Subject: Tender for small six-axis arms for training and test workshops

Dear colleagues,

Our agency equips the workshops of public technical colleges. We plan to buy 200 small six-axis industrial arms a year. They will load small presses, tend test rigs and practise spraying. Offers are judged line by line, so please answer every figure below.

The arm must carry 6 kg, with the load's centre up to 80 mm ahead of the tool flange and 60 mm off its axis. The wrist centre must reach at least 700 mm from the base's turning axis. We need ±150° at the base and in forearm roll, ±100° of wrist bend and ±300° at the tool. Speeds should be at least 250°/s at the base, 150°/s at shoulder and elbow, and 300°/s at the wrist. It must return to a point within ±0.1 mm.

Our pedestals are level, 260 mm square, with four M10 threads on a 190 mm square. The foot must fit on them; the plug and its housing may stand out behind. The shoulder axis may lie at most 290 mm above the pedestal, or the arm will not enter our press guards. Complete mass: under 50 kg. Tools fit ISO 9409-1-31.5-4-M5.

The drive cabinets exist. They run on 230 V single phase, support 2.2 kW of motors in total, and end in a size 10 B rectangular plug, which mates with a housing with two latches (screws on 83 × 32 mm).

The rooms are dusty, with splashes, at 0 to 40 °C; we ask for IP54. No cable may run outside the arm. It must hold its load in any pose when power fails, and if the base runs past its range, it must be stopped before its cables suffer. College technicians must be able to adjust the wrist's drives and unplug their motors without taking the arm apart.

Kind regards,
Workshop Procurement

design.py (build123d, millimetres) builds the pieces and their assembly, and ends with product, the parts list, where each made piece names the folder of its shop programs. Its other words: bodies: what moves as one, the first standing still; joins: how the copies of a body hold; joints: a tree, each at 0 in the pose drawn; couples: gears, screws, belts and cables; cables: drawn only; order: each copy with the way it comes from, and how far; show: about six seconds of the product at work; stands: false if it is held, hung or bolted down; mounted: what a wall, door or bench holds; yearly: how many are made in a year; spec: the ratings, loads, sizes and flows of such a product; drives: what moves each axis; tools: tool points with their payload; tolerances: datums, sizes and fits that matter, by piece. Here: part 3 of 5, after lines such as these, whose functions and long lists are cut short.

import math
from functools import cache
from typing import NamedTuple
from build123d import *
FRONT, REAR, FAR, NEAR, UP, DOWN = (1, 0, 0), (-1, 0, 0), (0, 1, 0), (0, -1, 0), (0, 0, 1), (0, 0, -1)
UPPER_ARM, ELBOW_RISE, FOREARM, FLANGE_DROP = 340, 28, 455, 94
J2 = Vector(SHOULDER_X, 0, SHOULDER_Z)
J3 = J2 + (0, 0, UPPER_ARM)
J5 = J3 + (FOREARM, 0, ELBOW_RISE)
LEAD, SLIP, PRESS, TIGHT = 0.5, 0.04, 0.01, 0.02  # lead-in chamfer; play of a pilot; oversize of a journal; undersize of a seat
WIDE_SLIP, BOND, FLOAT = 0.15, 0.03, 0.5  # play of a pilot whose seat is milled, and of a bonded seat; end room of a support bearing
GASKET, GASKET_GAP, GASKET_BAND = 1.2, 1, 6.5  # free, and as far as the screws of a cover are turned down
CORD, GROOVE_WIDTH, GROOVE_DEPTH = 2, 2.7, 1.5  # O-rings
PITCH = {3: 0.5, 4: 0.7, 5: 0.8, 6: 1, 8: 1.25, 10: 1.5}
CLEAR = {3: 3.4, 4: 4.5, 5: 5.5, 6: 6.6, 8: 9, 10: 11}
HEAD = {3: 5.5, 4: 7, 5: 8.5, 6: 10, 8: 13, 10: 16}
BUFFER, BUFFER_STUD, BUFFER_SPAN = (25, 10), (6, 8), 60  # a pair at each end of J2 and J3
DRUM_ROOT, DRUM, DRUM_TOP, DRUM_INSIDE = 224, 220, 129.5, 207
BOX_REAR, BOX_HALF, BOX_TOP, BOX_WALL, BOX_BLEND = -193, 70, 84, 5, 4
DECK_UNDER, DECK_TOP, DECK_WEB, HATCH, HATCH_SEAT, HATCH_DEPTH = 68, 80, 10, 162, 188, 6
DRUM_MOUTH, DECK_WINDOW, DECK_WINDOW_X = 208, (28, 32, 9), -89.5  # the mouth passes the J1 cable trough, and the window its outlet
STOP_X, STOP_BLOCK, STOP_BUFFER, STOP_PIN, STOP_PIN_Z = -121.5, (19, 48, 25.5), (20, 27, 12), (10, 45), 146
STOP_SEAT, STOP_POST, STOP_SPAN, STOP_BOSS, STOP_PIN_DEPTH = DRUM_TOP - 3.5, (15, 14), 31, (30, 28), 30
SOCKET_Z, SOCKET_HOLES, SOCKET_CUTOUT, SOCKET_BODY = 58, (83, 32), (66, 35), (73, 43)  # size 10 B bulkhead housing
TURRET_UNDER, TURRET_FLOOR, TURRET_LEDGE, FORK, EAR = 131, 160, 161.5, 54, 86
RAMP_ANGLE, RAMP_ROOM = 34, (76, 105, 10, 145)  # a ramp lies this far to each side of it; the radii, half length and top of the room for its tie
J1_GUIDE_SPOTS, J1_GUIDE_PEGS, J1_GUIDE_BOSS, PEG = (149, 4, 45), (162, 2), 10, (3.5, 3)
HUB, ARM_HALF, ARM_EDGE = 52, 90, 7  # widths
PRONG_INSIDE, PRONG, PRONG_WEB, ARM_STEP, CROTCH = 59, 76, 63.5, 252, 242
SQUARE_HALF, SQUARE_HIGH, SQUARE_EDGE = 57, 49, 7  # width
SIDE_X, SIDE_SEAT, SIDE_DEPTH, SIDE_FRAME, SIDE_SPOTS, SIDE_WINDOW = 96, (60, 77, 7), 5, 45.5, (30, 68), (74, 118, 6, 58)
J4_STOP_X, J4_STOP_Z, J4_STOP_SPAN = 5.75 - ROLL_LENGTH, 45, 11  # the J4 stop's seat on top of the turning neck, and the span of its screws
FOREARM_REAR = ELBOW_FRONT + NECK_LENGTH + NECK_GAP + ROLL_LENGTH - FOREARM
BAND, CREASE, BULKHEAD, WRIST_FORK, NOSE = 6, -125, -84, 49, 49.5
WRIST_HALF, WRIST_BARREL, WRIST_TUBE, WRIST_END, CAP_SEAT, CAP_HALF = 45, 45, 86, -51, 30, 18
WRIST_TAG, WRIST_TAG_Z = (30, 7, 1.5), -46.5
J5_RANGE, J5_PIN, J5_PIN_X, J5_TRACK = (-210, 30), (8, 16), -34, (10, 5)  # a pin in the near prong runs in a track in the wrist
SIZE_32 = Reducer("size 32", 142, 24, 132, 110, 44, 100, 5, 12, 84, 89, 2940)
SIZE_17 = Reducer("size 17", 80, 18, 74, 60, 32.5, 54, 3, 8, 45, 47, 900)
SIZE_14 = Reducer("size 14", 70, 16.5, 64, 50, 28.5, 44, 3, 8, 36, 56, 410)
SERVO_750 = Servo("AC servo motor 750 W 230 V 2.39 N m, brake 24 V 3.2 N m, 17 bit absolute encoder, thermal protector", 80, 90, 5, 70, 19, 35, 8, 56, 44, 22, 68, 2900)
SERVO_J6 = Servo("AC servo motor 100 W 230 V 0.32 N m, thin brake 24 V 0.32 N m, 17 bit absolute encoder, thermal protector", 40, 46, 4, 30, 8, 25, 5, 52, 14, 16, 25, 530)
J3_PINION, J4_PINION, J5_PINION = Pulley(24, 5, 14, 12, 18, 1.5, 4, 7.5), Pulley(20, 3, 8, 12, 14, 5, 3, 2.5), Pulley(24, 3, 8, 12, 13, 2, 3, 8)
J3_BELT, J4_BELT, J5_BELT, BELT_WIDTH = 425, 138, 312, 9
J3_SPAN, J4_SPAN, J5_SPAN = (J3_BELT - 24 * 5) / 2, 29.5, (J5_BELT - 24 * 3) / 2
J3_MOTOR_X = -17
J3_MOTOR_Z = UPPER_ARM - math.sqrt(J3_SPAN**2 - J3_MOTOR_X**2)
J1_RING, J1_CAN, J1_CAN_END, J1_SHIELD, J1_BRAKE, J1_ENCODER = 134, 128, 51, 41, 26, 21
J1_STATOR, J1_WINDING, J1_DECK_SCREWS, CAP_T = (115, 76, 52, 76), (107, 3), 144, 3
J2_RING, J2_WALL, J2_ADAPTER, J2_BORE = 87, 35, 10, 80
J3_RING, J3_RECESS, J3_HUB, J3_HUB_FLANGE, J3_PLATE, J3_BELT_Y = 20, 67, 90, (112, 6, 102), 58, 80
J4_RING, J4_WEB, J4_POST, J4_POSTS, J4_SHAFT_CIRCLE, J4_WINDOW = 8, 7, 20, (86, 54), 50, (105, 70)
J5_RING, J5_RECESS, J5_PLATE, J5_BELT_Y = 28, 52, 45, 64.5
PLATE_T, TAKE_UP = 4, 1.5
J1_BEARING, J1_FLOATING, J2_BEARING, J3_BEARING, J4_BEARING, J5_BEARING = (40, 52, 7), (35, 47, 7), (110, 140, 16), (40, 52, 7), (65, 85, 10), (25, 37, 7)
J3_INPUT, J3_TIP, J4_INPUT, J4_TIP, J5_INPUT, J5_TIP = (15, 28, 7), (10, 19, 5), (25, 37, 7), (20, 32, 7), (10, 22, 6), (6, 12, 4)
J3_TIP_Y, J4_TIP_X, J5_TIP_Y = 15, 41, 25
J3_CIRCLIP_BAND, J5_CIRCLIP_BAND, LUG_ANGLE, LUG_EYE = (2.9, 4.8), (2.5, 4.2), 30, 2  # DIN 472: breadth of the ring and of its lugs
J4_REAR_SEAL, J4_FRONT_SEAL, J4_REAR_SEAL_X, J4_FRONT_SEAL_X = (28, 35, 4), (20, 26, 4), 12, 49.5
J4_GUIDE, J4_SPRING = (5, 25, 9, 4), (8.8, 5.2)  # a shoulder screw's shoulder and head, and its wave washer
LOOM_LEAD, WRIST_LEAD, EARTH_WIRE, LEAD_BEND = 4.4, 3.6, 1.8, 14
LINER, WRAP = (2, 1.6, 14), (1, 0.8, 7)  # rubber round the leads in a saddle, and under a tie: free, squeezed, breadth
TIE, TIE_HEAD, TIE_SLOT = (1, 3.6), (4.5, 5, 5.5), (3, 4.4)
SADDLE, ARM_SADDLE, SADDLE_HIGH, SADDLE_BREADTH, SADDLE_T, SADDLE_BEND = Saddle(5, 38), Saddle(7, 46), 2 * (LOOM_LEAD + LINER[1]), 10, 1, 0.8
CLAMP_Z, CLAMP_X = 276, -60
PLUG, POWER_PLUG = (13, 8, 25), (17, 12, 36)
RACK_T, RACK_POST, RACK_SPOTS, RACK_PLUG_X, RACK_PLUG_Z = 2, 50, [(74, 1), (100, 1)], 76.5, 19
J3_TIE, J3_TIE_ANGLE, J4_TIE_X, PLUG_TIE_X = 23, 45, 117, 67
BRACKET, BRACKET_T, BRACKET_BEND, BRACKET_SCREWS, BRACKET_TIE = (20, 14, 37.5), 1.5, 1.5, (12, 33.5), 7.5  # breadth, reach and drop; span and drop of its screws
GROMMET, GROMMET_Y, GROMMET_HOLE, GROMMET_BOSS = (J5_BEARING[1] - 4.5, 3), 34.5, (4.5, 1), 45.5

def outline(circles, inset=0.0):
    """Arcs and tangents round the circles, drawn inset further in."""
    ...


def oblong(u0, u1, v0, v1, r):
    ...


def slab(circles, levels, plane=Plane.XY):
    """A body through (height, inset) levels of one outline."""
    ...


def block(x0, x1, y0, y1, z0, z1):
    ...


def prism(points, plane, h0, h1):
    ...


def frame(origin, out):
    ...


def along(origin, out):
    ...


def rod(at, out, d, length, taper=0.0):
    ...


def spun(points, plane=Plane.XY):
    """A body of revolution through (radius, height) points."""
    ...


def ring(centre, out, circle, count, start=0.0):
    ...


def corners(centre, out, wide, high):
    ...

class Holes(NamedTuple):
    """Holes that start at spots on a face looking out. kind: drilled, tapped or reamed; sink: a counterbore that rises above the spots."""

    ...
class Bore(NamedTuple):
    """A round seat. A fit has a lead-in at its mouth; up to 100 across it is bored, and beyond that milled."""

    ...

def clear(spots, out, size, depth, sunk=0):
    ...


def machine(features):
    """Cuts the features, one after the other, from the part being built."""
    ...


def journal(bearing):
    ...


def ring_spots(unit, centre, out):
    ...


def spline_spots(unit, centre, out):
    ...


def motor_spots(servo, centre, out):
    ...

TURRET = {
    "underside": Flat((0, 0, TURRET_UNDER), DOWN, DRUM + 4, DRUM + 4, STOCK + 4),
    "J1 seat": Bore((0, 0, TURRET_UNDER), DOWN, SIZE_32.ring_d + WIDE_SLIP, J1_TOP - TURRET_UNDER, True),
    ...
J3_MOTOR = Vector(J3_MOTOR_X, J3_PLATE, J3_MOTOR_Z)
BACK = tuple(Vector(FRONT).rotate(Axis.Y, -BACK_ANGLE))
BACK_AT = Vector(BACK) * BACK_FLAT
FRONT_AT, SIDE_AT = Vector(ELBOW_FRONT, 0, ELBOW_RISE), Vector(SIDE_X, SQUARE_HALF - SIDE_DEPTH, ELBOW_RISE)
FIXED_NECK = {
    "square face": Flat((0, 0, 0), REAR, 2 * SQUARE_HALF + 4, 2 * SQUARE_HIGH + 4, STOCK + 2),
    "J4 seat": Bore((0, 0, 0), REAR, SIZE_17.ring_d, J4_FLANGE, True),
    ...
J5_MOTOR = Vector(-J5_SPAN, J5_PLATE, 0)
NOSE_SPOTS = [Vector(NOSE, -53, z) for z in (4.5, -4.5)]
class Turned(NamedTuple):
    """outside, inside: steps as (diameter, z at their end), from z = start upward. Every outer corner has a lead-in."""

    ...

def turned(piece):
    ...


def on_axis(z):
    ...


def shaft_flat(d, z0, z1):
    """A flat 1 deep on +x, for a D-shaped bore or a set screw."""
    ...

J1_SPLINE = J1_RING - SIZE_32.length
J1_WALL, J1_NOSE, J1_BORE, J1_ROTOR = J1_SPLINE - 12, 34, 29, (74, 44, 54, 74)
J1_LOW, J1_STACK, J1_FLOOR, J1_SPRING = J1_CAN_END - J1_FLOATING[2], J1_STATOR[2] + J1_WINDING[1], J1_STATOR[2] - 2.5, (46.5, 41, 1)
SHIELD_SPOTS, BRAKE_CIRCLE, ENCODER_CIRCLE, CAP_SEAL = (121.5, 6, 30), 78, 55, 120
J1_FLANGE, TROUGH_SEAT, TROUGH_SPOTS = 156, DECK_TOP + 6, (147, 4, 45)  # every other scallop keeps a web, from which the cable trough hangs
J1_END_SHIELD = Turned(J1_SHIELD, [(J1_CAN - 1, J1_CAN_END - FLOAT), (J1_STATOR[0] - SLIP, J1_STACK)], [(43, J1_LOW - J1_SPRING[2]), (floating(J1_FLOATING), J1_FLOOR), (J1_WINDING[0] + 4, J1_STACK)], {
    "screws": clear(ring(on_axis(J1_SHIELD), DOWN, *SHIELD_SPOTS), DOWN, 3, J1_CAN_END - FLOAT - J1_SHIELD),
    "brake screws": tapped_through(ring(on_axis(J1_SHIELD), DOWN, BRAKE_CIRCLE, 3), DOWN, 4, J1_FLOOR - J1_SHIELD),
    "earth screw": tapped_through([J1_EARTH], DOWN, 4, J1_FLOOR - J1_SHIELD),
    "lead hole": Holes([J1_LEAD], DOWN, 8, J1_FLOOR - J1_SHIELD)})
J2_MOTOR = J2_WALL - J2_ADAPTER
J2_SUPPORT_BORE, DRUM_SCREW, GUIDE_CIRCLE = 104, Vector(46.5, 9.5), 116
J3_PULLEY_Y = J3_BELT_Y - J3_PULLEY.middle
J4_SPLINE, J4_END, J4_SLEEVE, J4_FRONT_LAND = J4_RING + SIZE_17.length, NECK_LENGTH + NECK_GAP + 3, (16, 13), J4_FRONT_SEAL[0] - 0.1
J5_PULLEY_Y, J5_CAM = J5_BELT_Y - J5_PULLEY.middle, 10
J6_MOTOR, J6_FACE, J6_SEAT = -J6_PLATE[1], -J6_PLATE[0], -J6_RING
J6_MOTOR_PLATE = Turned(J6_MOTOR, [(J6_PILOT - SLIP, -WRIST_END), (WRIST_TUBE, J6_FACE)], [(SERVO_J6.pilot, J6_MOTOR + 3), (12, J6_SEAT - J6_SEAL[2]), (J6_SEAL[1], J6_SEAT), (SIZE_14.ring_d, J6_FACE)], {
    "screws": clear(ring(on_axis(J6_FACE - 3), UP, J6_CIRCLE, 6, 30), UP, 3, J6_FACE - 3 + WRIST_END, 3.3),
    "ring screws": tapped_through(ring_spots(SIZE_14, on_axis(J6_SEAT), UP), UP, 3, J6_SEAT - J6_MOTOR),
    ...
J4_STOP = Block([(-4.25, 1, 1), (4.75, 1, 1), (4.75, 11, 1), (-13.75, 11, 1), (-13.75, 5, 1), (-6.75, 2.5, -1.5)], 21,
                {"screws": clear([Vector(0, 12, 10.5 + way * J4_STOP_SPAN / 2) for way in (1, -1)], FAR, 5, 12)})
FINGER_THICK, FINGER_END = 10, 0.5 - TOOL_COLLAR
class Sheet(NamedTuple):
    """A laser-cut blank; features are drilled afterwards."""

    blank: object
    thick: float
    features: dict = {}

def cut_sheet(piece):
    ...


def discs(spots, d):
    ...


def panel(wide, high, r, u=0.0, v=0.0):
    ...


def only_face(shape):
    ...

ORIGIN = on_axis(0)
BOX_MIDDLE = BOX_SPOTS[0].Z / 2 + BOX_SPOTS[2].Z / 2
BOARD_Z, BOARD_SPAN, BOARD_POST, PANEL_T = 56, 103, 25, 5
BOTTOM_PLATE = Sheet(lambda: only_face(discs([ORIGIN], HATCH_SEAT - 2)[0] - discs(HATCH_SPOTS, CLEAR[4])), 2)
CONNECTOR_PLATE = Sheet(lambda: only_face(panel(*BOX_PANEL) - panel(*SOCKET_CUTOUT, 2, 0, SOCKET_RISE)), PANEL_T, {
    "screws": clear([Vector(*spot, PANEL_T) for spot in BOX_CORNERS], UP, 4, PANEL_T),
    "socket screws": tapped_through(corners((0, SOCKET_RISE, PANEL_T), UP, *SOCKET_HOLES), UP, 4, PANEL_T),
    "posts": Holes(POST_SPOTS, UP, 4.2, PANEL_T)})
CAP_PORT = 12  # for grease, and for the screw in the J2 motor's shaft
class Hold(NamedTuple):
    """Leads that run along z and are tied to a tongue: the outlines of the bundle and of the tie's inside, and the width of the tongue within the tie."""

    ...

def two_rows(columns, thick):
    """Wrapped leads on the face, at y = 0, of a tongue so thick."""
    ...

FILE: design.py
def bent_saddle(saddle):
    wide, high, t, r = saddle.wide, SADDLE_HIGH, SADDLE_T, SADDLE_BEND
    with BuildPart() as clamp:
        with BuildSketch(Plane.XZ) as section:
            half = [(saddle.length / 2, 0), (saddle.length / 2, t), (wide / 2 + t, t), (wide / 2 + t, high + t)]
            Polygon(*half, *((-x, z) for x, z in reversed(half)), (-wide / 2, 0), (-wide / 2, high), (wide / 2, high), (wide / 2, 0), align=None)
            for x, z, radius in ((wide / 2 + t, t, r), (wide / 2, high, r), (wide / 2, 0, r + t), (wide / 2 + t, high + t, r + t)):
                fillet([v for v in section.vertices() if abs(abs(v.X) - x) + abs(v.Y - z) < 1e-6], radius)
        extrude(amount=SADDLE_BREADTH / 2, both=True)
        with GridLocations(saddle.span, 0, 2, 1):
            Hole(CLEAR[3] / 2)
    return clamp.part


def make_cable_clamp():
    return bent_saddle(SADDLE)


def make_arm_cable_clamp():
    return bent_saddle(ARM_SADDLE)


# At J2 the loom rolls in the ring between a drum, which turns with the motor and covers it, and a guide, which lines the standing support. z runs toward the near side.
# Six leads go round the rear and four round the front, in two layers; each doubles back in a loop that travels half as far as the arm, so no length is drawn in or paid out.
PRINT_PLAY, PRINT_WALL, PRINT_FOOT, LOOP_PLAY = 0.3, 1.5, 3, 0.3
STATOR_HALF, STATOR_CORNER, STATOR_END = SERVO_750.frame / 2 - 0.3, 0.56 * SERVO_750.frame, SERVO_750.stator - J2_MOTOR
LOOP_INSIDE, LOOP_OUTSIDE, LOOP_LOW, LOOP_HIGH, LOOP_GAP = 40, J2_SUPPORT_BORE / 2 - 0.1 - PRINT_WALL, 49.7, 90.5, 36  # the ring; the lowest moving and standing legs; half the angle of the way out
LOOP_STARTS, LOOP_GROUPS = {-1: -88, 1: 93}, {-1: 3, 1: 2}  # rear and front: the loop's angle from the mouth at zero, and its leads in one layer
MOUTH_ANGLE, MOUTH_HALF, FIN, FIN_TIE = 264, 22, 3, 61.5
COLLAR, DRUM_LEG, DRUM_TIE = (STATOR_END - 4, STATOR_END + 2, 2.5), 9, 19.5  # the collar's ends and wall
TONGUE_FACE = STATOR_HALF + PRINT_PLAY + TIE[0] + PRINT_WALL
DRUM_HOLD, J3_HOLD, J4_HOLD, BRACKET_HOLD = two_rows(5, PRINT_WALL), two_rows(3, RACK_T), two_rows(2, RACK_T), two_rows(2, BRACKET_T)
FIN_LEADS = oblong(-FIN / 2 - 2 * LOOM_LEAD, FIN / 2 + 2 * LOOM_LEAD, -LOOM_LEAD / 2, 2.5 * LOOM_LEAD, LOOM_LEAD / 2)
FIN_HOLD = Hold(FIN_LEADS, [(u, v, r + WRAP[1]) for u, v, r in FIN_LEADS], FIN)
RACK_HIGH = 6 * PLUG[1]
PLUG_HOLD = Hold([], oblong(-RACK_HIGH / 2, RACK_HIGH / 2, -RACK_T, PLUG[0], 1), RACK_HIGH - 2)


def loop_top(side):
    """The end wall that the standing legs of a group lie against."""
    return LOOP_HIGH + (LOOP_GROUPS[side] - 0.5) * LOOM_LEAD + LOOP_PLAY


def wedge(half, z0, z1):
    """A sector about +x."""
    return prism([(0, 0), tuple(Vector(80, 0).rotate(Axis.Z, -half))[:2], tuple(Vector(80, 0).rotate(Axis.Z, half))[:2]], Plane.XY, z0, z1)


def make_j2_cable_drum():
    (low, high, wall), inside, ledge = COLLAR, STATOR_HALF + PRINT_PLAY, LOOP_LOW - LOOM_LEAD / 2 - LOOP_PLAY
    end, groove = DRUM_TIE - WRAP[2] / 2 - 1, (DRUM_TIE - TIE_SLOT[1] / 2, DRUM_TIE + TIE_SLOT[1] / 2)
    with BuildPart() as drum:
        add(spun([(LOOP_INSIDE - 1, ledge - 2), (LOOP_OUTSIDE - 0.8, ledge - 2), (LOOP_OUTSIDE - 0.8, ledge - 0.5), (LOOP_OUTSIDE - 1.3, ledge), (LOOP_INSIDE - 1, ledge)]))
        add(Rot(Z=-90) * wedge(LOOP_GAP, ledge - 3, ledge + 1), mode=Mode.SUBTRACT)
        add([rod(DRUM_SCREW * way, UP, 7, ledge + 1) for way in (1, -1)], mode=Mode.SUBTRACT)
        add(rod(on_axis(low), UP, 2 * LOOP_INSIDE, loop_top(-1) - low))
        chamfer(drum.faces().sort_by(Axis.Z)[-1].edges(), LEAD)
        for half, corner, top, mode in ((inside + wall, STATOR_CORNER + PRINT_PLAY + wall, high, Mode.ADD), (inside, STATOR_CORNER + PRINT_PLAY, STATOR_END + PRINT_PLAY, Mode.SUBTRACT)):
            with BuildSketch(Plane.XY.offset(low)):
                Rectangle(2 * half, 2 * half)
                Circle(corner, mode=Mode.INTERSECT)
            extrude(amount=top - low, mode=mode)
        add(rod(ORIGIN, UP, 2 * LOOP_INSIDE - 4, loop_top(-1)), mode=Mode.SUBTRACT)
        # The tongue takes the collar's place at the bottom, and lifts the leads to their tie
        add(block(-LOOP_GAP / 2, LOOP_GAP / 2, -60, -inside - 1, low, high), mode=Mode.SUBTRACT)
        ramp = [(inside - 1, high + 3), (inside, high + 3), (inside + 1, STATOR_END), (TONGUE_FACE, DRUM_TIE + 5), (TONGUE_FACE, end), (inside, end), (inside, groove[0]),
                (inside + TIE[0], groove[0]), (inside + TIE[0], groove[1]), (inside, groove[1]), (inside, high), (inside - 1, high)]
        add(prism([(-h, z) for h, z in ramp], Plane.YZ, -DRUM_HOLD.waist / 2, DRUM_HOLD.waist / 2))
        # Two legs run along the motor's flats to its adapter
        side = (DRUM_SCREW.Y - DRUM_LEG / 2, DRUM_SCREW.Y + DRUM_LEG / 2)
        leg = block(inside + PRINT_PLAY, inside + wall, *side, -J2_MOTOR, low) + block(inside + PRINT_PLAY, DRUM_SCREW.X + 3.5, *side, -J2_MOTOR, PRINT_FOOT - J2_MOTOR)
        add([Rot(Z=turn) * (leg - rod(DRUM_SCREW - on_axis(J2_MOTOR), UP, CLEAR[3], PRINT_FOOT)) for turn in (0, 180)])
    return drum.part


def make_j2_cable_guide():
    outside, start, mouth = LOOP_OUTSIDE + PRINT_WALL, HUB - J2_BEARING[2], Rot(Z=MOUTH_ANGLE)
    low, high, top = LOOP_HIGH - LOOM_LEAD / 2, loop_top(-1) - LOOP_PLAY, loop_top(-1) + PRINT_WALL
    root, head = FIN_TIE - WRAP[2] / 2 - 0.5, FIN_TIE + WRAP[2] / 2 + 0.5
    with BuildPart() as guide:
        for side, first, sweep in ((-1, 90, MOUTH_ANGLE - 90), (1, MOUTH_ANGLE, 450 - MOUTH_ANGLE)):
            roof = loop_top(side)
            with BuildSketch(Plane.XZ.rotated((0, 0, first))):
                Polygon((LOOP_OUTSIDE + LEAD, start), (outside - LEAD, start), (outside, start + LEAD), (outside, roof + PRINT_WALL), (LOOP_INSIDE + 1, roof + PRINT_WALL),
                        (LOOP_INSIDE + 1, roof), (LOOP_OUTSIDE, roof), (LOOP_OUTSIDE, start + 2), align=None)
            revolve(axis=Axis.Z, revolution_arc=sweep)
        for side in (-1, 1):
            add(mouth * Rot(Z=side * MOUTH_HALF / 2) * wedge(MOUTH_HALF / 2, EAR, loop_top(side)), mode=Mode.SUBTRACT)
        # A fin stands in the mouth between the two groups, and the tie draws them against it; its wing fills the place of the front group's missing third row
        fin = [(LOOP_OUTSIDE - 3, low), (LOOP_OUTSIDE, EAR), (root, EAR), (root, low), (head, low), (head, EAR), (head + 2.5, EAR), (head + 2.5, high + 1), (head, high + 1),
               (head, high), (root, high), (root, high + 1), (outside, top), (LOOP_OUTSIDE - 3, top)]
        add(mouth * prism(fin, Plane.XZ, -FIN / 2, FIN / 2))
        wing = [(0, high - LOOM_LEAD + 1, 1), (FIN / 2 + 2 * LOOM_LEAD - 1, high - LOOM_LEAD + 1, 1), (FIN_LEADS[2][0], high - LOOM_LEAD / 2, LOOM_LEAD / 2), (0, high - 1, 1)]
        add(mouth * slab(wing, [(root, 0), (head, 0)], Plane.YZ))
        with BuildSketch(Plane.XY.offset(EAR)):
            with PolarLocations(GUIDE_CIRCLE / 2, 4, 45):
                add(panel(20, DRUM_LEG, DRUM_LEG / 2 - 0.05, DRUM_LEG / 2 - 10))
                Circle(CLEAR[3] / 2, mode=Mode.SUBTRACT)
            Circle(LOOP_OUTSIDE + LEAD, mode=Mode.SUBTRACT)
        extrude(amount=PRINT_FOOT)
    return guide.part


# At J1 the loom rolls in the ring between the reducer and the base's drum. Five leads abreast go each way round the floor of a standing trough, double back upward in a loop,
# and return under a guide that turns with the turret. An idler ring fills both loops and carries the upper legs; the loops draw it round half as far as the turret
LANES, LANE_PLAY, THIN_WALL, EARTH_LANE, EARTH_GROOVE = 5, 0.6, 1.2, 1.5, (3, 1)  # the earth wire lies in the valley of two leads, and in a groove of the idler
TROUGH_INSIDE, TROUGH_OUTSIDE, TROUGH_UNDER = J1_FLANGE / 2 + PRINT_PLAY, DRUM_MOUTH / 2 - 0.5, TROUGH_SEAT - PRINT_FOOT
KERB, OUTER_KERB, LANE_FLOOR, LANE_ROOF = TROUGH_INSIDE + THIN_WALL, TROUGH_OUTSIDE - PRINT_WALL, TROUGH_UNDER + PRINT_WALL, TURRET_UNDER - PRINT_WALL
J1_LOOP_Z, J1_LOOP_BEND = (LANE_FLOOR + LANE_ROOF) / 2, (LANE_ROOF - LANE_FLOOR - LOOM_LEAD) / 2
IDLER_ANGLE, IDLER_SPAN = 119, 162  # the idler's middle at zero, and from there to each loop; side 1 is counter-clockwise
IDLER_HALF, IDLER_SEAT, IDLER_PLAY = J1_LOOP_BEND - LOOM_LEAD / 2 - LANE_PLAY, J1_SPLINE + 4, 0.5
KERB_UNDER = J1_LOOP_Z + IDLER_HALF + 0.8
TROUGH_FLAT, IDLER_FLAT = (96, 40), 99.5  # a flat where no loop comes brings each within the powder bed of 200
PASSAGE_ROWS, RAMP_RUN = {1: 149.5, -1: 144}, 6  # the height of each row in the turret's passage; from the bend of a ramp to its tie


def lane(k):
    return KERB + (k + 0.5) * LOOM_LEAD


class Outlet(NamedTuple):
    """Where a row leaves its leg, which lies at that level and ends so far to one side of a radius at that angle.
    It bends by turn, up or down, and after a straight run it is tied about the middle radius, in a bundle so thick."""

    angle: float
    side: int
    aside: float
    level: float
    turn: float
    run: float
    middle: float
    thick: float

    def course(self, share, run):
        """The offset from the radius, the height and the slope, after a share of the bend and a run."""
        slope = math.radians(share * self.turn)
        rise = math.copysign(LEAD_BEND * (1 - math.cos(slope)), slope) + run * math.sin(slope)
        return self.aside - LEAD_BEND * abs(math.sin(slope)) - run * math.cos(slope), self.level + rise, slope

    def at(self, r, share, run=0.0):
        """The place and heading of a lead."""
        offset, z, slope = self.course(share, run)
        out = Vector(FRONT).rotate(Axis.Z, self.angle + self.side * math.degrees(math.asin(offset / r)))
        return out * r + on_axis(z), out.rotate(Axis.Z, -90 * self.side) * math.cos(slope) + on_axis(math.sin(slope))

    @property
    def place(self):
        """The tie's place: z runs along the leads, and x into the tongue."""
        offset, z, slope = self.course(1, self.run)
        ahead = Vector(0, -self.side * math.cos(slope), math.sin(slope))
        plane = Plane((self.middle, self.side * offset, z), x_dir=ahead.rotate(Axis.X, -self.side * math.copysign(90, slope)), z_dir=ahead)
        return Rot(Z=self.angle) * Location(plane) * Pos(LOOM_LEAD / 2 + WRAP[1], 0)

    @property
    def hold(self):
        half, deep = LANES * LOOM_LEAD / 2 + WRAP[1], self.thick + 2 * WRAP[1]
        wrapped = oblong(-deep, 0, -half, half, 2 + WRAP[1])
        return Hold([(u, v, r - WRAP[1]) for u, v, r in wrapped], [wrapped[0], *oblong(-deep, PRINT_WALL, -half, half, 1)[1:3], wrapped[3]], 2 * half - 2)

    def chute(self):
        half, r = self.hold.waist / 2, LEAD_BEND - LOOM_LEAD / 2
        section = Face.make_rect(PRINT_WALL, 2 * half, Plane((PRINT_WALL / 2 - WRAP[1], 0, -self.run)))
        return self.place * Solid.revolve(section, abs(self.turn), Axis((r - WRAP[1], 0, -self.run), NEAR))

    def tongue(self):
        """It has a recess for the wrap in its face, and one for the tie in its back."""
        face, back, taped, tied = -WRAP[1], PRINT_WALL + TIE[0], WRAP[2] / 2 + PRINT_PLAY, TIE_HEAD[2] / 2 + PRINT_PLAY
        profile = [(face, -self.run), (face + PRINT_WALL, -self.run), (back, 1.5 - self.run), (back, -tied), (PRINT_WALL, -tied), (PRINT_WALL, tied), (back, tied), (back, taped + THIN_WALL),
                   (face, taped + THIN_WALL), (face, taped), (0, taped), (0, -taped), (face, -taped)]
        return self.place * prism(profile, Plane.XZ, -self.hold.waist / 2, self.hold.waist / 2)

    def slot(self, beyond):
        ends = sorted((self.side * self.aside, -self.side * beyond))
        return Rot(Z=self.angle) * block(0, DRUM / 2, *ends, DECK_TOP, TURRET_FLOOR)


DROPS = {side: Outlet(180, side, LEAD_BEND + LOOM_LEAD / 2, J1_LOOP_Z - J1_LOOP_BEND, -90, 14, -DECK_WINDOW_X, 2 * LOOM_LEAD) for side in (1, -1)}
RAMPS = {side: Outlet(90 + side * RAMP_ANGLE, side, LEAD_BEND, J1_LOOP_Z + J1_LOOP_BEND, 45, RAMP_RUN, lane(2), LOOM_LEAD + EARTH_GROOVE[1] * (side > 0)) for side in (1, -1)}


def hoop(r0, r1, z0, z1):
    return spun([(r0, z0), (r1, z0), (r1, z1), (r0, z1)])


def make_j1_cable_trough():
    wall, top, heel, (flat, half) = OUTER_KERB, KERB_UNDER - 0.8, 2.5, TROUGH_FLAT
    with BuildPart() as trough:
        add(hoop(KERB, TROUGH_OUTSIDE - heel, TROUGH_UNDER, LANE_FLOOR))
        add(spun([(TROUGH_OUTSIDE - heel, TROUGH_UNDER), (TROUGH_OUTSIDE, TROUGH_UNDER + heel), (TROUGH_OUTSIDE, top), (wall + PRINT_PLAY, top), (wall, top - 1),
                  (wall, LANE_FLOOR + heel - PRINT_WALL), (TROUGH_OUTSIDE - heel, LANE_FLOOR)]))
        add(DROPS[1].slot(DROPS[-1].aside) & hoop(KERB, wall, DECK_TOP, IDLER_SEAT), mode=Mode.SUBTRACT)
        add([block(-half, half, flat, DRUM, DECK_TOP, top), block(-half, half, 0, DRUM, DECK_TOP, top) & hoop(TROUGH_OUTSIDE - heel, DRUM, DECK_TOP, top)], mode=Mode.SUBTRACT)
        add(spun([(TROUGH_INSIDE, TROUGH_UNDER), (KERB, TROUGH_UNDER), (KERB, IDLER_SEAT), (TROUGH_INSIDE + PRINT_PLAY, IDLER_SEAT), (TROUGH_INSIDE, IDLER_SEAT - 1)]))
        add([DROPS[1].chute(), DROPS[-1].chute(), DROPS[1].tongue()])
        with BuildSketch(Plane.XY.offset(TROUGH_UNDER)):
            with PolarLocations(TROUGH_SPOTS[0] / 2, *TROUGH_SPOTS[1:]):
                add(panel(20, DRUM_LEG, DRUM_LEG / 2 - 0.05, 10 - DRUM_LEG / 2))
                Circle(CLEAR[3] / 2 + 0.1, mode=Mode.SUBTRACT)
            Circle(KERB, mode=Mode.INTERSECT)
        extrude(amount=PRINT_FOOT)
    return trough.part


def make_j1_cable_guide():
    inside, outside, (d, high) = SIZE_32.ring_d / 2 + 0.5, OUTER_KERB + THIN_WALL, PEG
    with BuildPart() as guide:
        add([hoop(KERB, outside, LANE_ROOF, TURRET_UNDER), hoop(OUTER_KERB, outside, KERB_UNDER, LANE_ROOF)])
        add([ramp.slot(DRUM / 2 * math.sin(math.radians(RAMP_ANGLE))) for ramp in RAMPS.values()], mode=Mode.SUBTRACT)
        add([hoop(inside, KERB, LANE_ROOF, TURRET_UNDER), hoop(TROUGH_INSIDE, KERB, KERB_UNDER, LANE_ROOF)])
        add([solid for ramp in RAMPS.values() for solid in (ramp.chute(), ramp.tongue())])
        add([spun([(0, 0), (d / 2, 0), (d / 2, high - 1), (d / 2 - LEAD, high), (0, high)], frame(spot, UP)) for spot in TURRET["guide pegs"].spots])
        add([rod(spot, DOWN, DRUM_LEG, PRINT_FOOT) & hoop(inside, KERB, J1_LOOP_Z, TURRET_UNDER) for spot in TURRET["guide screws"].spots])
        machine({"screws": clear(TURRET["guide screws"].spots, UP, 3, PRINT_FOOT)})
    return guide.part


def idler_track(r0, r1, half):
    """A thin band between two radii, which lies so far above and below the loops' middle and goes round a nose inside each loop."""
    with BuildPart() as track:
        for size, mode in ((half, Mode.ADD), (half - PRINT_WALL, Mode.SUBTRACT)):
            with BuildSketch(Plane.XZ.rotated((0, 0, -IDLER_SPAN))):
                with Locations((lane(2), J1_LOOP_Z)):
                    Rectangle(40, 2 * size)
            revolve(axis=Axis.Z, revolution_arc=2 * IDLER_SPAN, mode=mode)
            for side in (1, -1):
                section = Face.make_rect(40, size, Plane((lane(2), 0, J1_LOOP_Z - size / 2), x_dir=FRONT, z_dir=NEAR))
                add(Rot(Z=side * IDLER_SPAN) * Solid.revolve(section, 180, Axis(on_axis(J1_LOOP_Z), (side, 0, 0))), mode=mode)
        add(hoop(r0, r1, LANE_FLOOR, LANE_ROOF), mode=Mode.INTERSECT)
    return track.part


def make_j1_idler_ring():
    """It hangs on the edge of the trough's inner wall, which also centres it; both are greased."""
    low, hub, (wide, deep), wire = J1_LOOP_Z - IDLER_HALF, KERB + IDLER_PLAY, EARTH_GROOVE, lane(EARTH_LANE)
    with BuildPart() as idler:
        add(idler_track(KERB - THIN_WALL / 2, wire - wide / 2, IDLER_HALF))
        add(idler_track(wire - wide / 2 - PRINT_WALL, wire + wide / 2 + PRINT_WALL, IDLER_HALF - deep))
        add(idler_track(wire + wide / 2, OUTER_KERB - 2 * IDLER_PLAY, IDLER_HALF))
        add(hoop(TROUGH_INSIDE, KERB, IDLER_SEAT, J1_LOOP_Z + IDLER_HALF - PRINT_PLAY))
        with BuildSketch(Plane.XZ.rotated((0, 0, 1 - IDLER_SPAN))):
            Polygon((hub, low), (hub + PRINT_WALL, low), (hub + PRINT_WALL, IDLER_SEAT + PRINT_WALL), (KERB, IDLER_SEAT + PRINT_WALL), (KERB, IDLER_SEAT), (hub, IDLER_SEAT), align=None)
        revolve(axis=Axis.Z, revolution_arc=2 * IDLER_SPAN - 2)
        split(bisect_by=Plane.YZ.offset(IDLER_FLAT), keep=Keep.BOTTOM)
        machine({"seat": Bore(on_axis(low), DOWN, 2 * hub, IDLER_SEAT - low, True)})
    return idler.part


# The rack stands in the elbow housing on two posts. The loom is tied to it behind J3 and ahead of J4, and the six plugs of J4 to J6 lie slack between the two ties.
RACK_Y, RACK_MIDDLE = SIDE_FRAME - RACK_POST, RACK_PLUG_Z + (RACK_HIGH - PLUG[1]) / 2
RACK_TIES = [(Rot(Z=J3_TIE_ANGLE) * Pos(J3_TIE, 0) * Rot(Z=-90), J3_HOLD), (Pos(J4_TIE_X, ELBOW_RISE) * Rot(Z=-90), J4_HOLD), (Pos(PLUG_TIE_X, RACK_MIDDLE) * Rot(Z=-90), PLUG_HOLD)]
RACK_OUTLINE = [(21, 7.5, 3), (72, 0, 3), (102, 0, 3), (120, 20, 3), (120, 36, 3), (97, 44, -5), (87, 61, 3), (47.5, 61, 3), (7.5, 21, 3)]
PLUG_RACK = Sheet(lambda: only_face(Face(outline(RACK_OUTLINE)) - [place * slot for place, hold in RACK_TIES for slot in hold.slots] - discs(RACK_SPOTS, CLEAR[3]) - panel(22, 24, 5, 47, 28)), RACK_T)
BRACKET_Z = -LOOM_LEAD - WRAP[1] - BRACKET_T


def make_plug_rack():
    return cut_sheet(PLUG_RACK)


def make_forearm_tie_bracket():
    """An angle on the forearm's rear face, at x = 0; its tongue reaches in under the leads as they leave J4."""
    (breadth, reach, drop), t, r = BRACKET, BRACKET_T, BRACKET_BEND
    with BuildPart() as bracket:
        with BuildSketch(Plane.XZ) as section:
            Polygon((0, 0), (reach, 0), (reach, t), (-t, t), (-t, -drop - BRACKET_Z), (0, -drop - BRACKET_Z), align=None)
            for corner, radius in (((0, 0), r), ((-t, t), r + t)):
                fillet(section.vertices().sort_by_distance(corner)[0], radius)
        extrude(amount=breadth / 2, both=True)
        extrude([Pos(BRACKET_TIE, 0) * Rot(Z=90) * slot for slot in BRACKET_HOLD.slots], t, dir=UP, mode=Mode.SUBTRACT)
        add([rod((0, way * BRACKET_SCREWS[0] / 2, -BRACKET_SCREWS[1] - BRACKET_Z), REAR, CLEAR[3], t) for way in (1, -1)], mode=Mode.SUBTRACT)
    return bracket.part


# ---------------------------------------------------------------- Bought parts
SEAM_SEAL, STANDOFF_THREAD = (DRUM - 4, DRUM - 12), 9.5


def tube(d, bore, z0, z1):
    return turned(Turned(z0, [(d, z1)], [(bore, z1)]))


@cache
def screw(kind, size, length):
    head, high = (HEAD[size], size) if kind == "ISO4762" else (1.9 * size, 0.55 * size)
    crown = [(head / 2, 0.9 * high), (0.45 * head, high)] if kind == "ISO4762" else [(head / 2, 0.15 * high), (0.455 * head, 0.4 * high), (0.2 * head, high)]
    tip, key = min(0.12 * size, 0.6), {3: 2.5, 4: 3, 5: 4, 6: 5, 8: 6, 10: 8}[size] if kind == "ISO4762" else size / 2 + 0.5
    with BuildPart() as part:
        add(spun([(0, -length), (size / 2 - tip, -length), (size / 2, tip - length), (size / 2, 0), (head / 2, 0), *crown, (0, high)]))
        with BuildSketch(Plane.XY.offset(high)):
            RegularPolygon(key / 2, 6, major_radius=False)
        extrude(amount=-0.55 * high, mode=Mode.SUBTRACT)
    return part.part


@cache
def set_screw(size, length):
    with BuildPart() as part:
        add(spun([(0, -length), (0.38 * size, -length), (size / 2, 0.12 * size - length), (size / 2, 0), (0, 0)]))
        with BuildSketch():
            RegularPolygon(size / 4, 6, major_radius=False)
        extrude(amount=-0.39 * length, mode=Mode.SUBTRACT)
    return part.part


def dowel(d, length):
    return spun([(0, 0), (0.4 * d, 0), (d / 2, 0.1 * d), (d / 2, length - 0.1 * d), (0.4 * d, length), (0, length)])


def race(bearing, outer):
    """The inner ring of a sealed ball bearing with its groove, or its outer ring with the seals and the balls, which are drawn as one ridge"""
    bore, d, wide = bearing
    split, middle, deep = bore + 0.325 * (d - bore), wide / 2, 0.04 * (d - bore)
    a, b, c = (split / 2 + 0.03, d / 2, 0.3) if outer else (split / 2, bore / 2, -0.3)
    return spun([(a, 0), (b - c, 0), (b, 0.3), (b, wide - 0.3), (b - c, wide), (a, wide), (a, middle + 2 * deep), (a - deep, middle + deep), (a - deep, middle - deep), (a, middle - 2 * deep)])


def o_ring(d):
    return Solid.make_torus(d / 2, CORD / 2)


def lip_seal(seal, shaft=None):
    """Its open side, toward +z, faces the grease."""
    bore, d, wide = seal
    a, b, k = (shaft or bore) / 2, d / 2, min((d - bore) / 8, 1)
    return spun([(a, wide - 1.5), (a + 1.2 * k, 0), (b - 0.4, 0), (b, 0.4), (b, wide), (b - 1.2 * k, wide), (b - 1.2 * k, 1.3), (a + 2 * k, 1.3), (a + 1.4 * k, wide - 0.5), (a, wide - 0.5)])


def retaining_ring(groove):
    with BuildPart() as part:
        with BuildSketch(Plane.XY.offset(groove.start)):
            Circle(groove.d / 2 + 3.8)
            Circle(groove.d / 2, mode=Mode.SUBTRACT)
            Rectangle(groove.d, 4, align=(Align.MIN, Align.CENTER), mode=Mode.SUBTRACT)
        extrude(amount=groove.wide - 0.1)
    return part.part


def bore_ring(groove, band, lug):
    r = groove.d / 2
    with BuildPart() as part:
        with BuildSketch(Plane.XY.offset(groove.start)):
            Circle(r)
            Circle(r - band, mode=Mode.SUBTRACT)
            Polygon((0, 0), *((r, way * r * math.tan(math.radians(LUG_ANGLE))) for way in (-1, 1)), align=None, mode=Mode.SUBTRACT)
            with PolarLocations(r - lug / 2, 2, -LUG_ANGLE, 2 * LUG_ANGLE, endpoint=True):
                Rectangle(lug, 2 * LUG_EYE)
                Circle(LUG_EYE / 2, mode=Mode.SUBTRACT)
            Circle(r, mode=Mode.INTERSECT)
        extrude(amount=groove.wide - 0.1)
    return part.part


def seam_seal():
    """Its heel sits in the rim of the base; only the thin lip bears on the turret."""
    (outer, inner), low, tip = (d / 2 for d in SEAM_SEAL), DRUM_TOP - 2, TURRET_UNDER + 0.5
    return spun([(inner, low), (outer, low), (outer, low + 1.6), (inner + 1, low + 1.6), (outer - 0.1, tip - 0.5), (outer - 0.4, tip), (inner, low + 1.8)])


def blanking_plug():
    r = CAP_PORT / 2
    return spun([(0, -2), (r - 0.5, -2), (r + 0.6, -0.3), (r + 0.6, 0), (r + 0.1, 0), (r + 0.1, CAP_T), (r + 2, CAP_T), (r + 2, CAP_T + 1.5), (0, CAP_T + 1.5)])


def blind_standoff(length):
    # Its hexagon head, which is pressed flush into the sheet and locks it there, is left off
    depth = STANDOFF_THREAD
    return spun([(0, 0), (2.1, 0), (2.1, length), (1.5, length), (1.5, length - depth), (0, length - depth)])


def band(circles, thick, breadth):
    """A closed strip round an outline, about z = 0."""
    return Solid.extrude(Plane.XY.offset(-breadth / 2) * only_face(Face(outline(circles, -thick)) - Face(outline(circles))), (0, 0, breadth))


def liner(saddle):
    half = saddle.columns * LOOM_LEAD / 2
    return Plane.XZ * band(oblong(-half, half, LINER[1], SADDLE_HIGH - LINER[1], LOOM_LEAD / 2), *LINER[1:])


def clamp_pad():
    """Foam as high as the saddle, drawn as J6's two leads squeeze it."""
    return block(1 - SADDLE.wide / 2, SADDLE.wide / 2 - 1, -SADDLE_BREADTH / 2, SADDLE_BREADTH / 2, WRIST_LEAD, SADDLE_HIGH)


def wrap(hold):
    return band(hold.bundle, *WRAP[1:])


def cable_tie(hold):
    """Drawn tight and cut off, with its head on the +x side."""
    box = outline(hold.loop).bounding_box()
    with BuildPart() as part:
        add(band(hold.loop, *TIE))
        with Locations((box.max.X + TIE_HEAD[0] / 2 + 0.1, 0.5 + TIE_HEAD[1] / 2)):
            Box(*TIE_HEAD)
    return part.part

def shoulder_screw():
    d, length, head, high = J4_GUIDE
    with BuildPart() as part:
        add(spun([(0, -length - 8), (1.5, -length - 8), (2, -length - 7.5), (2, -length), (d / 2, -length), (d / 2, 0), (head / 2, 0), (head / 2, high - 0.4), (head / 2 - 0.4, high), (0, high)]))
        with BuildSketch(Plane.XY.offset(high)):
            RegularPolygon(1.25, 6, major_radius=False)
        extrude(amount=-0.55 * high, mode=Mode.SUBTRACT)
    return part.part


def hexagon_spacer(length):
    """Tapped at both ends."""
    with BuildPart() as part:
        with BuildSketch():
            RegularPolygon(2.75, 6, major_radius=False)
        extrude(amount=length)
        add([rod(ORIGIN, UP, 3, STANDOFF_THREAD), rod(on_axis(length), DOWN, 3, STANDOFF_THREAD)], mode=Mode.SUBTRACT)
    return part.part


def buffer():
    (d, high), (size, length) = BUFFER, BUFFER_STUD
    return spun([(0, -length), (size / 2 - 0.6, -length), (size / 2, 0.6 - length), (size / 2, 0), (d / 2, 0), (d / 2, high - 0.5), (d / 2 - 0.5, high), (0, high)])


def pull_dowel(d, length):
    with BuildPart() as part:
        add(dowel(d, length))
        add(rod(on_axis(length), DOWN, 5, length / 2), mode=Mode.SUBTRACT)
    return part.part


def inline_plug(size):
    """Both halves, mated, as one block about the origin with its latch on +x"""
    wide, thick, length = size
    with BuildPart() as part:
        extrude(panel(wide, thick, 1), length / 2, both=True)
        with Locations((wide / 2, 0, 0)):
            Box(4, 4, 12)
    return part.part


def shaft_section(d, play=0.0):
    """A shaft with its flat on +x; at 19, with its key instead."""
    section = Face(Wire.make_circle(d / 2 + play / 2))
    if d == SERVO_750.shaft:
        return only_face(section + Face(Wire.make_polygon([(0, -3), (d / 2 + 2.5 + play, -3), (d / 2 + 2.5 + play, 3), (0, 3)])))
    return only_face(section - Face(Wire.make_polygon([(d / 2 - 1 + play, -d), (d, -d), (d, d), (d / 2 - 1 + play, d)])))


def thread(spots, out, size, depth):
    return [{"male": False, "d": size, "pitch": PITCH[size], "from": list(spot), "to": list(spot - Vector(out) * depth)} for spot in spots]


@cache
def flexspline(unit):
    """The outer ring of the crossed-roller bearing with the toothed cup; z = 0 is its back."""
    cup = unit.room - 0.6
    with BuildPart() as part:
        add(turned(Turned(0, [(unit.ring_d - 0.03, unit.ring_t)], [(cup - 1.6, 2), (unit.spline_d + 0.4, unit.ring_t)])))
        add(spun([(cup / 2 - 0.8, 1), (cup / 2, 1), (cup / 2, unit.length - 3), (cup / 2 - 0.8, unit.length - 3)]))
        if unit is SIZE_17:
            seal = J4_REAR_SEAL_X + J4_REAR_SEAL[2] - J4_RING
            add(turned(Turned(-4, [(66, 0), (41, seal + 1.5)], [(J4_INPUT[1] + BOND, J4_INPUT[2] - 4), (J4_REAR_SEAL[1], seal), (J4_REAR_SEAL[1] - 3, seal + 1.5)])))
        machine({"screws": clear(ring_spots(unit, on_axis(unit.ring_t), UP), UP, unit.screw, unit.ring_t)})
    return part.part


def spline_holes(unit):
    return spline_spots(unit, on_axis(unit.length), UP), UP, unit.screw, 2.8 * unit.screw


@cache
def circular_spline(unit):
    """The toothed rigid ring with the bearing's inner ring."""
    return turned(Turned(2.4, [(unit.spline_d - 0.03, unit.length)], [(unit.room, unit.length)], {"screws": Holes(*spline_holes(unit), blind=True)}))


def wave_generator(unit, bore, wide, web=None, end_screw=0):
    """The cam with its flexible bearing. web: from and to where its bore is closed, for a screw into the shaft's end."""
    top = unit.length - 3
    with BuildPart() as part:
        add(turned(Turned(top - wide, [(2 * bore, top - 8)] * (unit is SIZE_14) + [(unit.room - 2.6, top)])))
        if unit is SIZE_17:  # its hollow hub comes with a hardened and ground land for a lip seal at each end of the grease room
            tip, seal = J4_TIP_X - J4_RING, J4_FRONT_SEAL_X - J4_RING
            add(turned(Turned(-22, [(bore, -4.2), (journal(J4_INPUT), J4_INPUT[2] - 4), (J4_REAR_SEAL[0], top), (23, tip), (journal(J4_TIP), tip + J4_TIP[2]), (J4_FRONT_LAND, seal + 3)])))
            add(rod(on_axis(-23), UP, J4_SLEEVE[0] + 1, 70), mode=Mode.SUBTRACT)
            add(shaft_flat(bore, -23, -4.3).cutters(), mode=Mode.SUBTRACT)
        else:
            extrude(Plane.XY.offset(top - wide) * shaft_section(bore, 0.01), wide, dir=UP, mode=Mode.SUBTRACT)
        if web:
            add(spun([(CLEAR[end_screw] / 2, web[0]), (bore / 2 + 4, web[0]), (bore / 2 + 4, web[1]), (CLEAR[end_screw] / 2, web[1])]))
    return part.part


def plug(servo, way):
    """The middle of a keyed plug, or of a flying lead's outlet, on the motor's +y side: one for power and brake, one for the encoder."""
    return Vector(way * 5.5, servo.frame / 2 + 4, 8 - min(servo.stator, 52))


@cache
def servo_frame(servo):
    """The motor's stator with flange and plugs; z = 0 is the flange's face."""
    with BuildPart() as part:
        with BuildSketch():
            Rectangle(servo.frame, servo.frame)
            Circle(0.665 * servo.frame + 0.6 * (servo.frame < 50), mode=Mode.INTERSECT)
        extrude(amount=-servo.flange)
        with BuildSketch(Plane.XY.offset(-servo.flange)):
            Rectangle(servo.frame - 0.6, servo.frame - 0.6)
            Circle(0.56 * servo.frame, mode=Mode.INTERSECT)
            with PolarLocations(servo.circle / 2, 4, 45):
                Circle(HEAD[servo.screw] / 2 + 0.5, mode=Mode.SUBTRACT)
        extrude(amount=servo.flange - servo.stator)
        add(turned(Turned(-1, [(servo.pilot - 0.03, 2.5)])))
        with Locations([plug(servo, way) - (0, 0.5, 0) for way in (1, -1)]):
            Box(7, 9, 14)
        add(spun([(0, 3), (servo.shaft / 2 + 0.05, 3), (servo.shaft / 2 + 0.05, -10), (0.28 * servo.frame + 0.5, -10), (0.28 * servo.frame + 0.5, 8 - servo.stator),
                  (servo.shaft / 2 + 0.05, 8 - servo.stator), (servo.shaft / 2 + 0.05, -servo.stator), (0, -servo.stator)]), mode=Mode.SUBTRACT)
        machine({"screws": clear(motor_spots(servo, on_axis(-servo.flange), DOWN), DOWN, servo.screw, servo.flange)})
    return part.part


@cache
def servo_rotor(servo, end_screw=0):
    r, magnet = servo.shaft / 2, 0.28 * servo.frame
    with BuildPart() as part:
        add(spun([(0, 4), (r, 4), (r, -10.3), (magnet, -10.3), (magnet, 8.3 - servo.stator), (r, 8.3 - servo.stator), (r, 1 - servo.stator - servo.brake), (0, 1 - servo.stator - servo.brake)]))
        keyed = {SERVO_750: 19, SERVO_J6: 15}.get(servo, 4.5)
        add(rod(on_axis(4), UP, servo.shaft, keyed - 4 + 0.5))
        extrude(Plane.XY.offset(keyed) * shaft_section(servo.shaft), servo.shaft_length - keyed, dir=UP)
        if end_screw:
            machine({"end": Holes([on_axis(servo.shaft_length)], UP, end_screw, 2.6 * end_screw, blind=True)})
    return part.part


@cache
def servo_brake(servo):
    return tube(0.925 * servo.frame, servo.shaft + 0.4, -servo.stator - servo.brake, -servo.stator)


@cache
def servo_encoder(servo):
    top = -servo.stator - servo.brake
    return turned(Turned(top - servo.encoder, [(servo.encoder_d, top)]))


def pitch_radius(pulley):
    return pulley.teeth * pulley.pitch / math.tau


def tip_radius(pulley):
    return pitch_radius(pulley) - {3: 0.38, 5: 0.57}[pulley.pitch]


def grub(pulley):
    """Where a pulley's set screw starts, and its length: the tip bears on the shaft's flat."""
    length = {14: 8, 22: 5, 8: 4}[pulley.bore]
    return Vector(pulley.bore / 2 - 1 + length, 0, pulley.screw_z), length


@cache
def timing_pulley(pulley):
    """HTD teeth on a boss that starts at z = 0. Its D-shaped bore carries the torque; a set screw and retaining compound take the play out."""
    tip, groove, rim_t = tip_radius(pulley), 0.3 * pulley.pitch, 1.0 * pulley.flanged
    with BuildPart() as part:
        with BuildSketch(Plane.XY.offset(pulley.boss + rim_t)):
            Circle(tip)
            with PolarLocations(tip - 0.125 * pulley.pitch, pulley.teeth, 180 / pulley.teeth):
                Circle(groove, mode=Mode.SUBTRACT)
        extrude(amount=pulley.width - 2 * rim_t)
        add(rod(ORIGIN, UP, pulley.boss_d, pulley.boss))
        if pulley.flanged:
            add([rod(on_axis(z), UP, 2 * tip + pulley.pitch + 1, rim_t) for z in (pulley.boss, pulley.boss + pulley.width - rim_t)])
        extrude(shaft_section(pulley.bore, BOND), 30, dir=UP, mode=Mode.SUBTRACT)
        add(rod(on_axis(pulley.screw_z), FRONT, pulley.screw, 30), mode=Mode.SUBTRACT)
    return part.part


def timing_belt(driven, driver, span):
    """The belt round a driven pulley at the origin and its driver at x = span, with its teeth on both free runs."""
    circles, pitch = [(0, 0, tip_radius(driven)), (span, 0, tip_radius(driver))], driven.pitch
    inside = outline(circles)
    band = Face(outline(circles, -0.36 * pitch)) - Face(inside)
    runs = inside.edges().filter_by(GeomType.LINE)
    teeth = [run.position_at(s / run.length) for run in runs for s in range(3 * pitch + 1, int(run.length) - 3 * pitch, pitch)]
    return Solid.extrude(Plane.XY.offset(-BELT_WIDTH / 2) * only_face(band + discs(teeth, 0.6 * pitch)), (0, 0, BELT_WIDTH))


def j1_stator():
    d, bore, low, high = J1_STATOR
    return turned(Turned(low, [(J1_WINDING[0], J1_STACK), (d - SLIP, high)], [(bore + 4, J1_STACK), (bore, high)]))


BRAKE_SCREWS = clear(ring(on_axis(J1_BRAKE + 3), DOWN, BRAKE_CIRCLE, 3), DOWN, 4, J1_SHIELD - J1_BRAKE - 3, 3.3)
ENCODER_SCREWS = clear(ring(on_axis(J1_ENCODER), DOWN, ENCODER_CIRCLE, 3), DOWN, 3, J1_BRAKE - J1_ENCODER)
ENCODER_THREADS = ring(on_axis(J1_BRAKE), DOWN, ENCODER_CIRCLE, 3), DOWN, 3, 7
BRAKE_PLATE, BRAKE_LINING, BRAKE_GAP = 1.5, 3.4, 0.3  # the steel counter plate, the lined disc, and the room on each side of it
BRAKE_DISC = J1_SHIELD - BRAKE_PLATE - BRAKE_GAP - BRAKE_LINING
ENCODER_RING, ENCODER_GRUB = 45, Vector(J1_NOSE / 2 - 1 + 5, 0, J1_ENCODER + 2)


def j1_brake():
    """Its springs press the disc against a steel counter plate of its own, so no lining rubs on the end shield. Coil, armature and plate are drawn as one"""
    inside = [(41, BRAKE_DISC - BRAKE_GAP), (68, J1_SHIELD - BRAKE_PLATE), (41, J1_SHIELD)]
    return turned(Turned(J1_BRAKE, [(90, J1_SHIELD)], inside, {"screws": BRAKE_SCREWS, "encoder": Holes(*ENCODER_THREADS, blind=True)}))


def keyed_ring(steps, start, *holes):
    with BuildPart() as part:
        add(turned(Turned(start, steps)))
        extrude(Plane.XY.offset(start) * shaft_section(J1_NOSE, 0.01), steps[-1][1] - start, dir=UP, mode=Mode.SUBTRACT)
        for hole in holes:
            add(hole, mode=Mode.SUBTRACT)
    return part.part


def j1_brake_disc():
    """Its hub lies between the lower bearing and the encoder's ring; the lining floats on the hub, and both are drawn as one"""
    return keyed_ring([(39, BRAKE_DISC), (66, BRAKE_DISC + BRAKE_LINING), (38.5, J1_LOW)], J1_BRAKE - 0.5)


def j1_encoder_ring():
    return keyed_ring([(ENCODER_RING, J1_BRAKE - 0.5)], J1_ENCODER - 0.5, rod(on_axis(ENCODER_GRUB.Z), FRONT, 3, ENCODER_RING))


SOCKET_SCREWS = clear(corners(on_axis(4), UP, *SOCKET_HOLES), UP, 4, 4)
SOCKET_FLANGE, SOCKET_INSERT, LATCH_END = (SOCKET_HOLES[0] + 10, SOCKET_BODY[1], 3), (63, 34, 2), SOCKET_BODY[0] / 2 + 10.5


def socket_housing():
    with BuildPart() as part:
        extrude(panel(*SOCKET_FLANGE), 4, dir=UP)
        extrude(panel(*SOCKET_BODY, 4), 25, dir=UP)
        extrude(panel(*(side - 4 for side in SOCKET_BODY), 3), 29, dir=UP)
        extrude(panel(*SOCKET_INSERT), 29, dir=UP, mode=Mode.SUBTRACT)
        machine({"screws": SOCKET_SCREWS})
    return part.part


def socket_insert():
    """Power, brake and encoder contacts; its three modules are drawn as one block"""
    with BuildPart() as part:
        extrude(Plane.XY.offset(-14) * panel(*SOCKET_INSERT), 38, dir=UP)
        with BuildSketch(Plane.XY.offset(24)):
            with GridLocations(6.3, 6, 9, 5):
                RegularPolygon(1.4, 4, rotation=45)
        extrude(amount=-8, mode=Mode.SUBTRACT)
    return part.part


def socket_seal():
    return Solid.extrude(only_face(panel(*SOCKET_FLANGE) - panel(*SOCKET_CUTOUT, 2) - discs(SOCKET_SCREWS.spots, 4.2)), (0, 0, GASKET))


def ring_lug():
    """A crimped ring terminal with its toothed washer; the barrel points along -x."""
    with BuildPart() as part:
        extrude(Face(outline([(0, 0, 4), (-9, 0, 1.9)])), 1.2, dir=UP)
        add(rod((-7, 0, 2), REAR, 3.8, 7))
        Hole(2.15)
    return part.part


def socket_latch():
    """A locking lever at the +x end of the housing."""
    with BuildPart() as part:
        with BuildSketch(Plane.XZ.offset(SOCKET_BODY[1] / 2)):
            add(Face(outline([(LATCH_END - 27, 13, 5), (LATCH_END, 27, 4.5), (LATCH_END - 21, 32, 3)])))
        extrude(amount=1.5)
        mirror(about=Plane.XZ)
        add(rod((LATCH_END, -22, 27), FAR, 3, 44))
    return part.part


def latch_grip():
    return along((LATCH_END, -12, 27), FAR) * tube(11, 3, 0, 24)


# ---------------------------------------------------------------- Places
WORLD, AT_ARM, AT_ELBOW, AT_WRIST = Location(), Pos(J2), Pos(J3), Pos(J5)
NECK = J3 + FRONT_AT
AT_NECK, AT_ROLL = Pos(NECK), Pos(J5 + (FOREARM_REAR, 0, 0))


def lifted(place, z):
    return place * Pos(0, 0, z)


J2_FAR, J2_NEAR, J3_FAR, J3_NEAR, J5_FAR, J5_NEAR = (along(joint, way) for joint in (J2, J3, J5) for way in (FAR, NEAR))
J4_AXIS, J6_AXIS = along(NECK, FRONT), along(J5, DOWN)
J1_UNIT, J2_UNIT = along((0, 0, J1_RING), DOWN), lifted(J2_NEAR, -J2_RING)
J3_UNIT, J4_UNIT, J5_UNIT, J6_UNIT = lifted(J3_FAR, J3_RING), lifted(J4_AXIS, J4_RING), lifted(J5_FAR, J5_RING), lifted(J6_AXIS, J6_SEAT)
J2_CAP_AT = lifted(J2_FAR, J2_RING)
J3_PLATE_AT, J4_PLATE_AT, J5_PLATE_AT = along(J2 + J3_MOTOR, FAR), lifted(J4_AXIS, -J4_POST - PLATE_T), along(J5 + J5_MOTOR, FAR)
J2_SERVO, J3_SERVO, J4_SERVO, J5_SERVO, J6_SERVO = lifted(J2_FAR, J2_MOTOR), J3_PLATE_AT, J4_PLATE_AT * Pos(-J4_SPAN, 0), J5_PLATE_AT * Rot(Z=90), lifted(J6_AXIS, J6_MOTOR)
J3_PULLEYS = lifted(J3_FAR, J3_PULLEY_Y), lifted(J3_SERVO, J3_BELT_Y - J3_PINION.middle - J3_PLATE)
J4_PULLEYS = along(NECK + (3.5, 0, 0), REAR), lifted(J4_SERVO, 5.5)
J5_PULLEYS = lifted(J5_FAR, J5_PULLEY_Y), lifted(J5_SERVO, J5_BELT_Y - J5_PINION.middle - J5_PLATE)
J3_BELT_AT = Location(Plane(J3 + (0, J3_BELT_Y, 0), x_dir=(J3_MOTOR_X, 0, J3_MOTOR_Z - UPPER_ARM), z_dir=FAR))
J4_BELT_AT, J5_BELT_AT = lifted(J4_AXIS, -7.5) * Rot(Z=180), lifted(J5_FAR, J5_BELT_Y) * Rot(Z=180)
SHOULDER_AT, FAR_SHOULDER_AT = along((0, -EAR - GASKET_GAP, 0), NEAR), along((0, EAR + GASKET_GAP, 0), FAR)
ELBOW_AT, BELT_AT = lifted(J2_NEAR, PRONG + GASKET_GAP), lifted(J2_FAR, PRONG + GASKET_GAP)
FOREARM_AT = [lifted(side, SQUARE_HALF + GASKET_GAP) for side in (J5_NEAR, J5_FAR)]
CAP_AT, BACK_PLATE_AT = lifted(AT_WRIST, CAP_SEAT + GASKET_GAP), lifted(along(J3 + BACK_AT, BACK), GASKET_GAP)
HATCH_AT = lifted(WORLD, HATCH_DEPTH - GASKET_GAP - BOTTOM_PLATE.thick)
PANEL_X = BOX_REAR - GASKET_GAP - CONNECTOR_PLATE.thick
PANEL_AT, SOCKET_AT, BOARD_AT = along((PANEL_X, 0, BOX_MIDDLE), FRONT), along((PANEL_X - GASKET_GAP, 0, SOCKET_Z), REAR), along((PANEL_X + BOARD_POST, 0, BOARD_Z), FRONT)
STOP_AT, NOSE_AT, FINGER_AT = Pos(STOP_X, 0, STOP_SEAT), along(J5 + (NOSE, NOSE_SPOTS[0].Y, 0), FRONT), lifted(J5_NEAR, -FINGER_THICK / 2)
WRIST_PLATE_AT, J5_PIN_AT = along(J5 + (0, -WRIST_HALF, WRIST_TAG_Z), NEAR), J5_NEAR * Pos(J5_PIN_X, 0, SQUARE_HALF - J5_PIN[1])
SIDE_PLATE_AT, RACK_AT = lifted(along(J3 + SIDE_AT, FAR), GASKET_GAP), lifted(J3_NEAR, -RACK_Y)
ARM_CLAMP_AT, FOREARM_CLAMP_AT = J2_NEAR * Pos(0, CLAMP_Z, PRONG_WEB), J5_NEAR * Pos(CLAMP_X, 0, SQUARE_HALF) * Rot(Z=90)
BRACKET_AT, GROMMET_AT = Pos(J5 + (FOREARM_REAR, 0, BRACKET_Z)), lifted(J5_NEAR, GROMMET_Y - GROMMET[1] / 2)
J4_STOP_AT = lifted(along(J5 + (FOREARM_REAR + J4_STOP_X, 0, J4_STOP_Z), NEAR), -J4_STOP.thick / 2)
J4_POSTS_AT = [AT_NECK * along(spot, REAR) for spot in sorted(FIXED_NECK["post screws"].spots, key=lambda spot: spot.Y)]
# Each tie's place, and what it holds
TIES = {**{name: (outlet.place, outlet.hold) for name, outlet in (("J1 trough", DROPS[1]), ("J1 rear", RAMPS[1]), ("J1 front", RAMPS[-1]))},
        "J2 guide": (J2_NEAR * Rot(Z=MOUTH_ANGLE) * Location(Plane.YZ.offset(FIN_TIE)) * Pos(0, LOOP_HIGH), FIN_HOLD),
        "J2 drum": (J2_NEAR * Pos(0, -TONGUE_FACE, DRUM_TIE) * Rot(Z=180), DRUM_HOLD),
        **{name: (RACK_AT * place * Rot(X=-90), hold) for name, (place, hold) in zip(("J3", "J4", "Plug"), RACK_TIES)},
        "Forearm": (BRACKET_AT * Pos(0, 0, BRACKET_T) * Location(Plane.YZ.offset(BRACKET_TIE)), BRACKET_HOLD)}
LUGS_AT = [place * along(holes.spots[0], holes.out) * Rot(Z=turn) for place, holes, turn in
           ((WORLD, J1_END_SHIELD.features["earth screw"], 0), (J6_AXIS, J6_MOTOR_PLATE.features["earth screw"], 180), (WORLD, TURRET["earth screw"], 180))]
# Every motor has one plug for power and brake and another for its encoder. Those of J2 and J3 lie under the elbow cover, one on the other.
# Those of J4, J5 and J6 lie on the rack, where the forearm is unplugged; J6 has a second pair under the forearm's near cover.
PLUG_X, PLUG_Z, J6_PLUG_X, J6_PLUG_Z = 44.5, 335, -83, PLUG[0] / 2 + 0.5
PLUG_Y = {1: -PRONG_WEB - 1.5 - POWER_PLUG[1] / 2, -1: -PRONG_WEB - 1.5 - POWER_PLUG[1] - PLUG[1] / 2}  # here and below, 1 is power and -1 the encoder
RACK_ORDER = [("J6", 1), ("J6", -1), ("J5", -1), ("J5", 1), ("J4", 1), ("J4", -1)]  # from the bottom up


def rack_z(axis, way):
    return RACK_PLUG_Z + PLUG[1] * RACK_ORDER.index((axis, way))


def arm_plugs(way):
    return [Pos(J2 + (side * PLUG_X, PLUG_Y[way], PLUG_Z)) * Rot(Z=90 - 90 * side) for side in (1, -1)]


def wrist_plugs(way):
    racked = [along(J3 + (RACK_PLUG_X, RACK_Y + PLUG[0] / 2, rack_z(axis, way)), FRONT) for axis in ("J4", "J5", "J6")]
    return [*racked, Location(Plane(J5 + (J6_PLUG_X, -SQUARE_HALF - PLUG[1] / 2, -way * J6_PLUG_Z), x_dir=(0, 0, -way), z_dir=FRONT))]
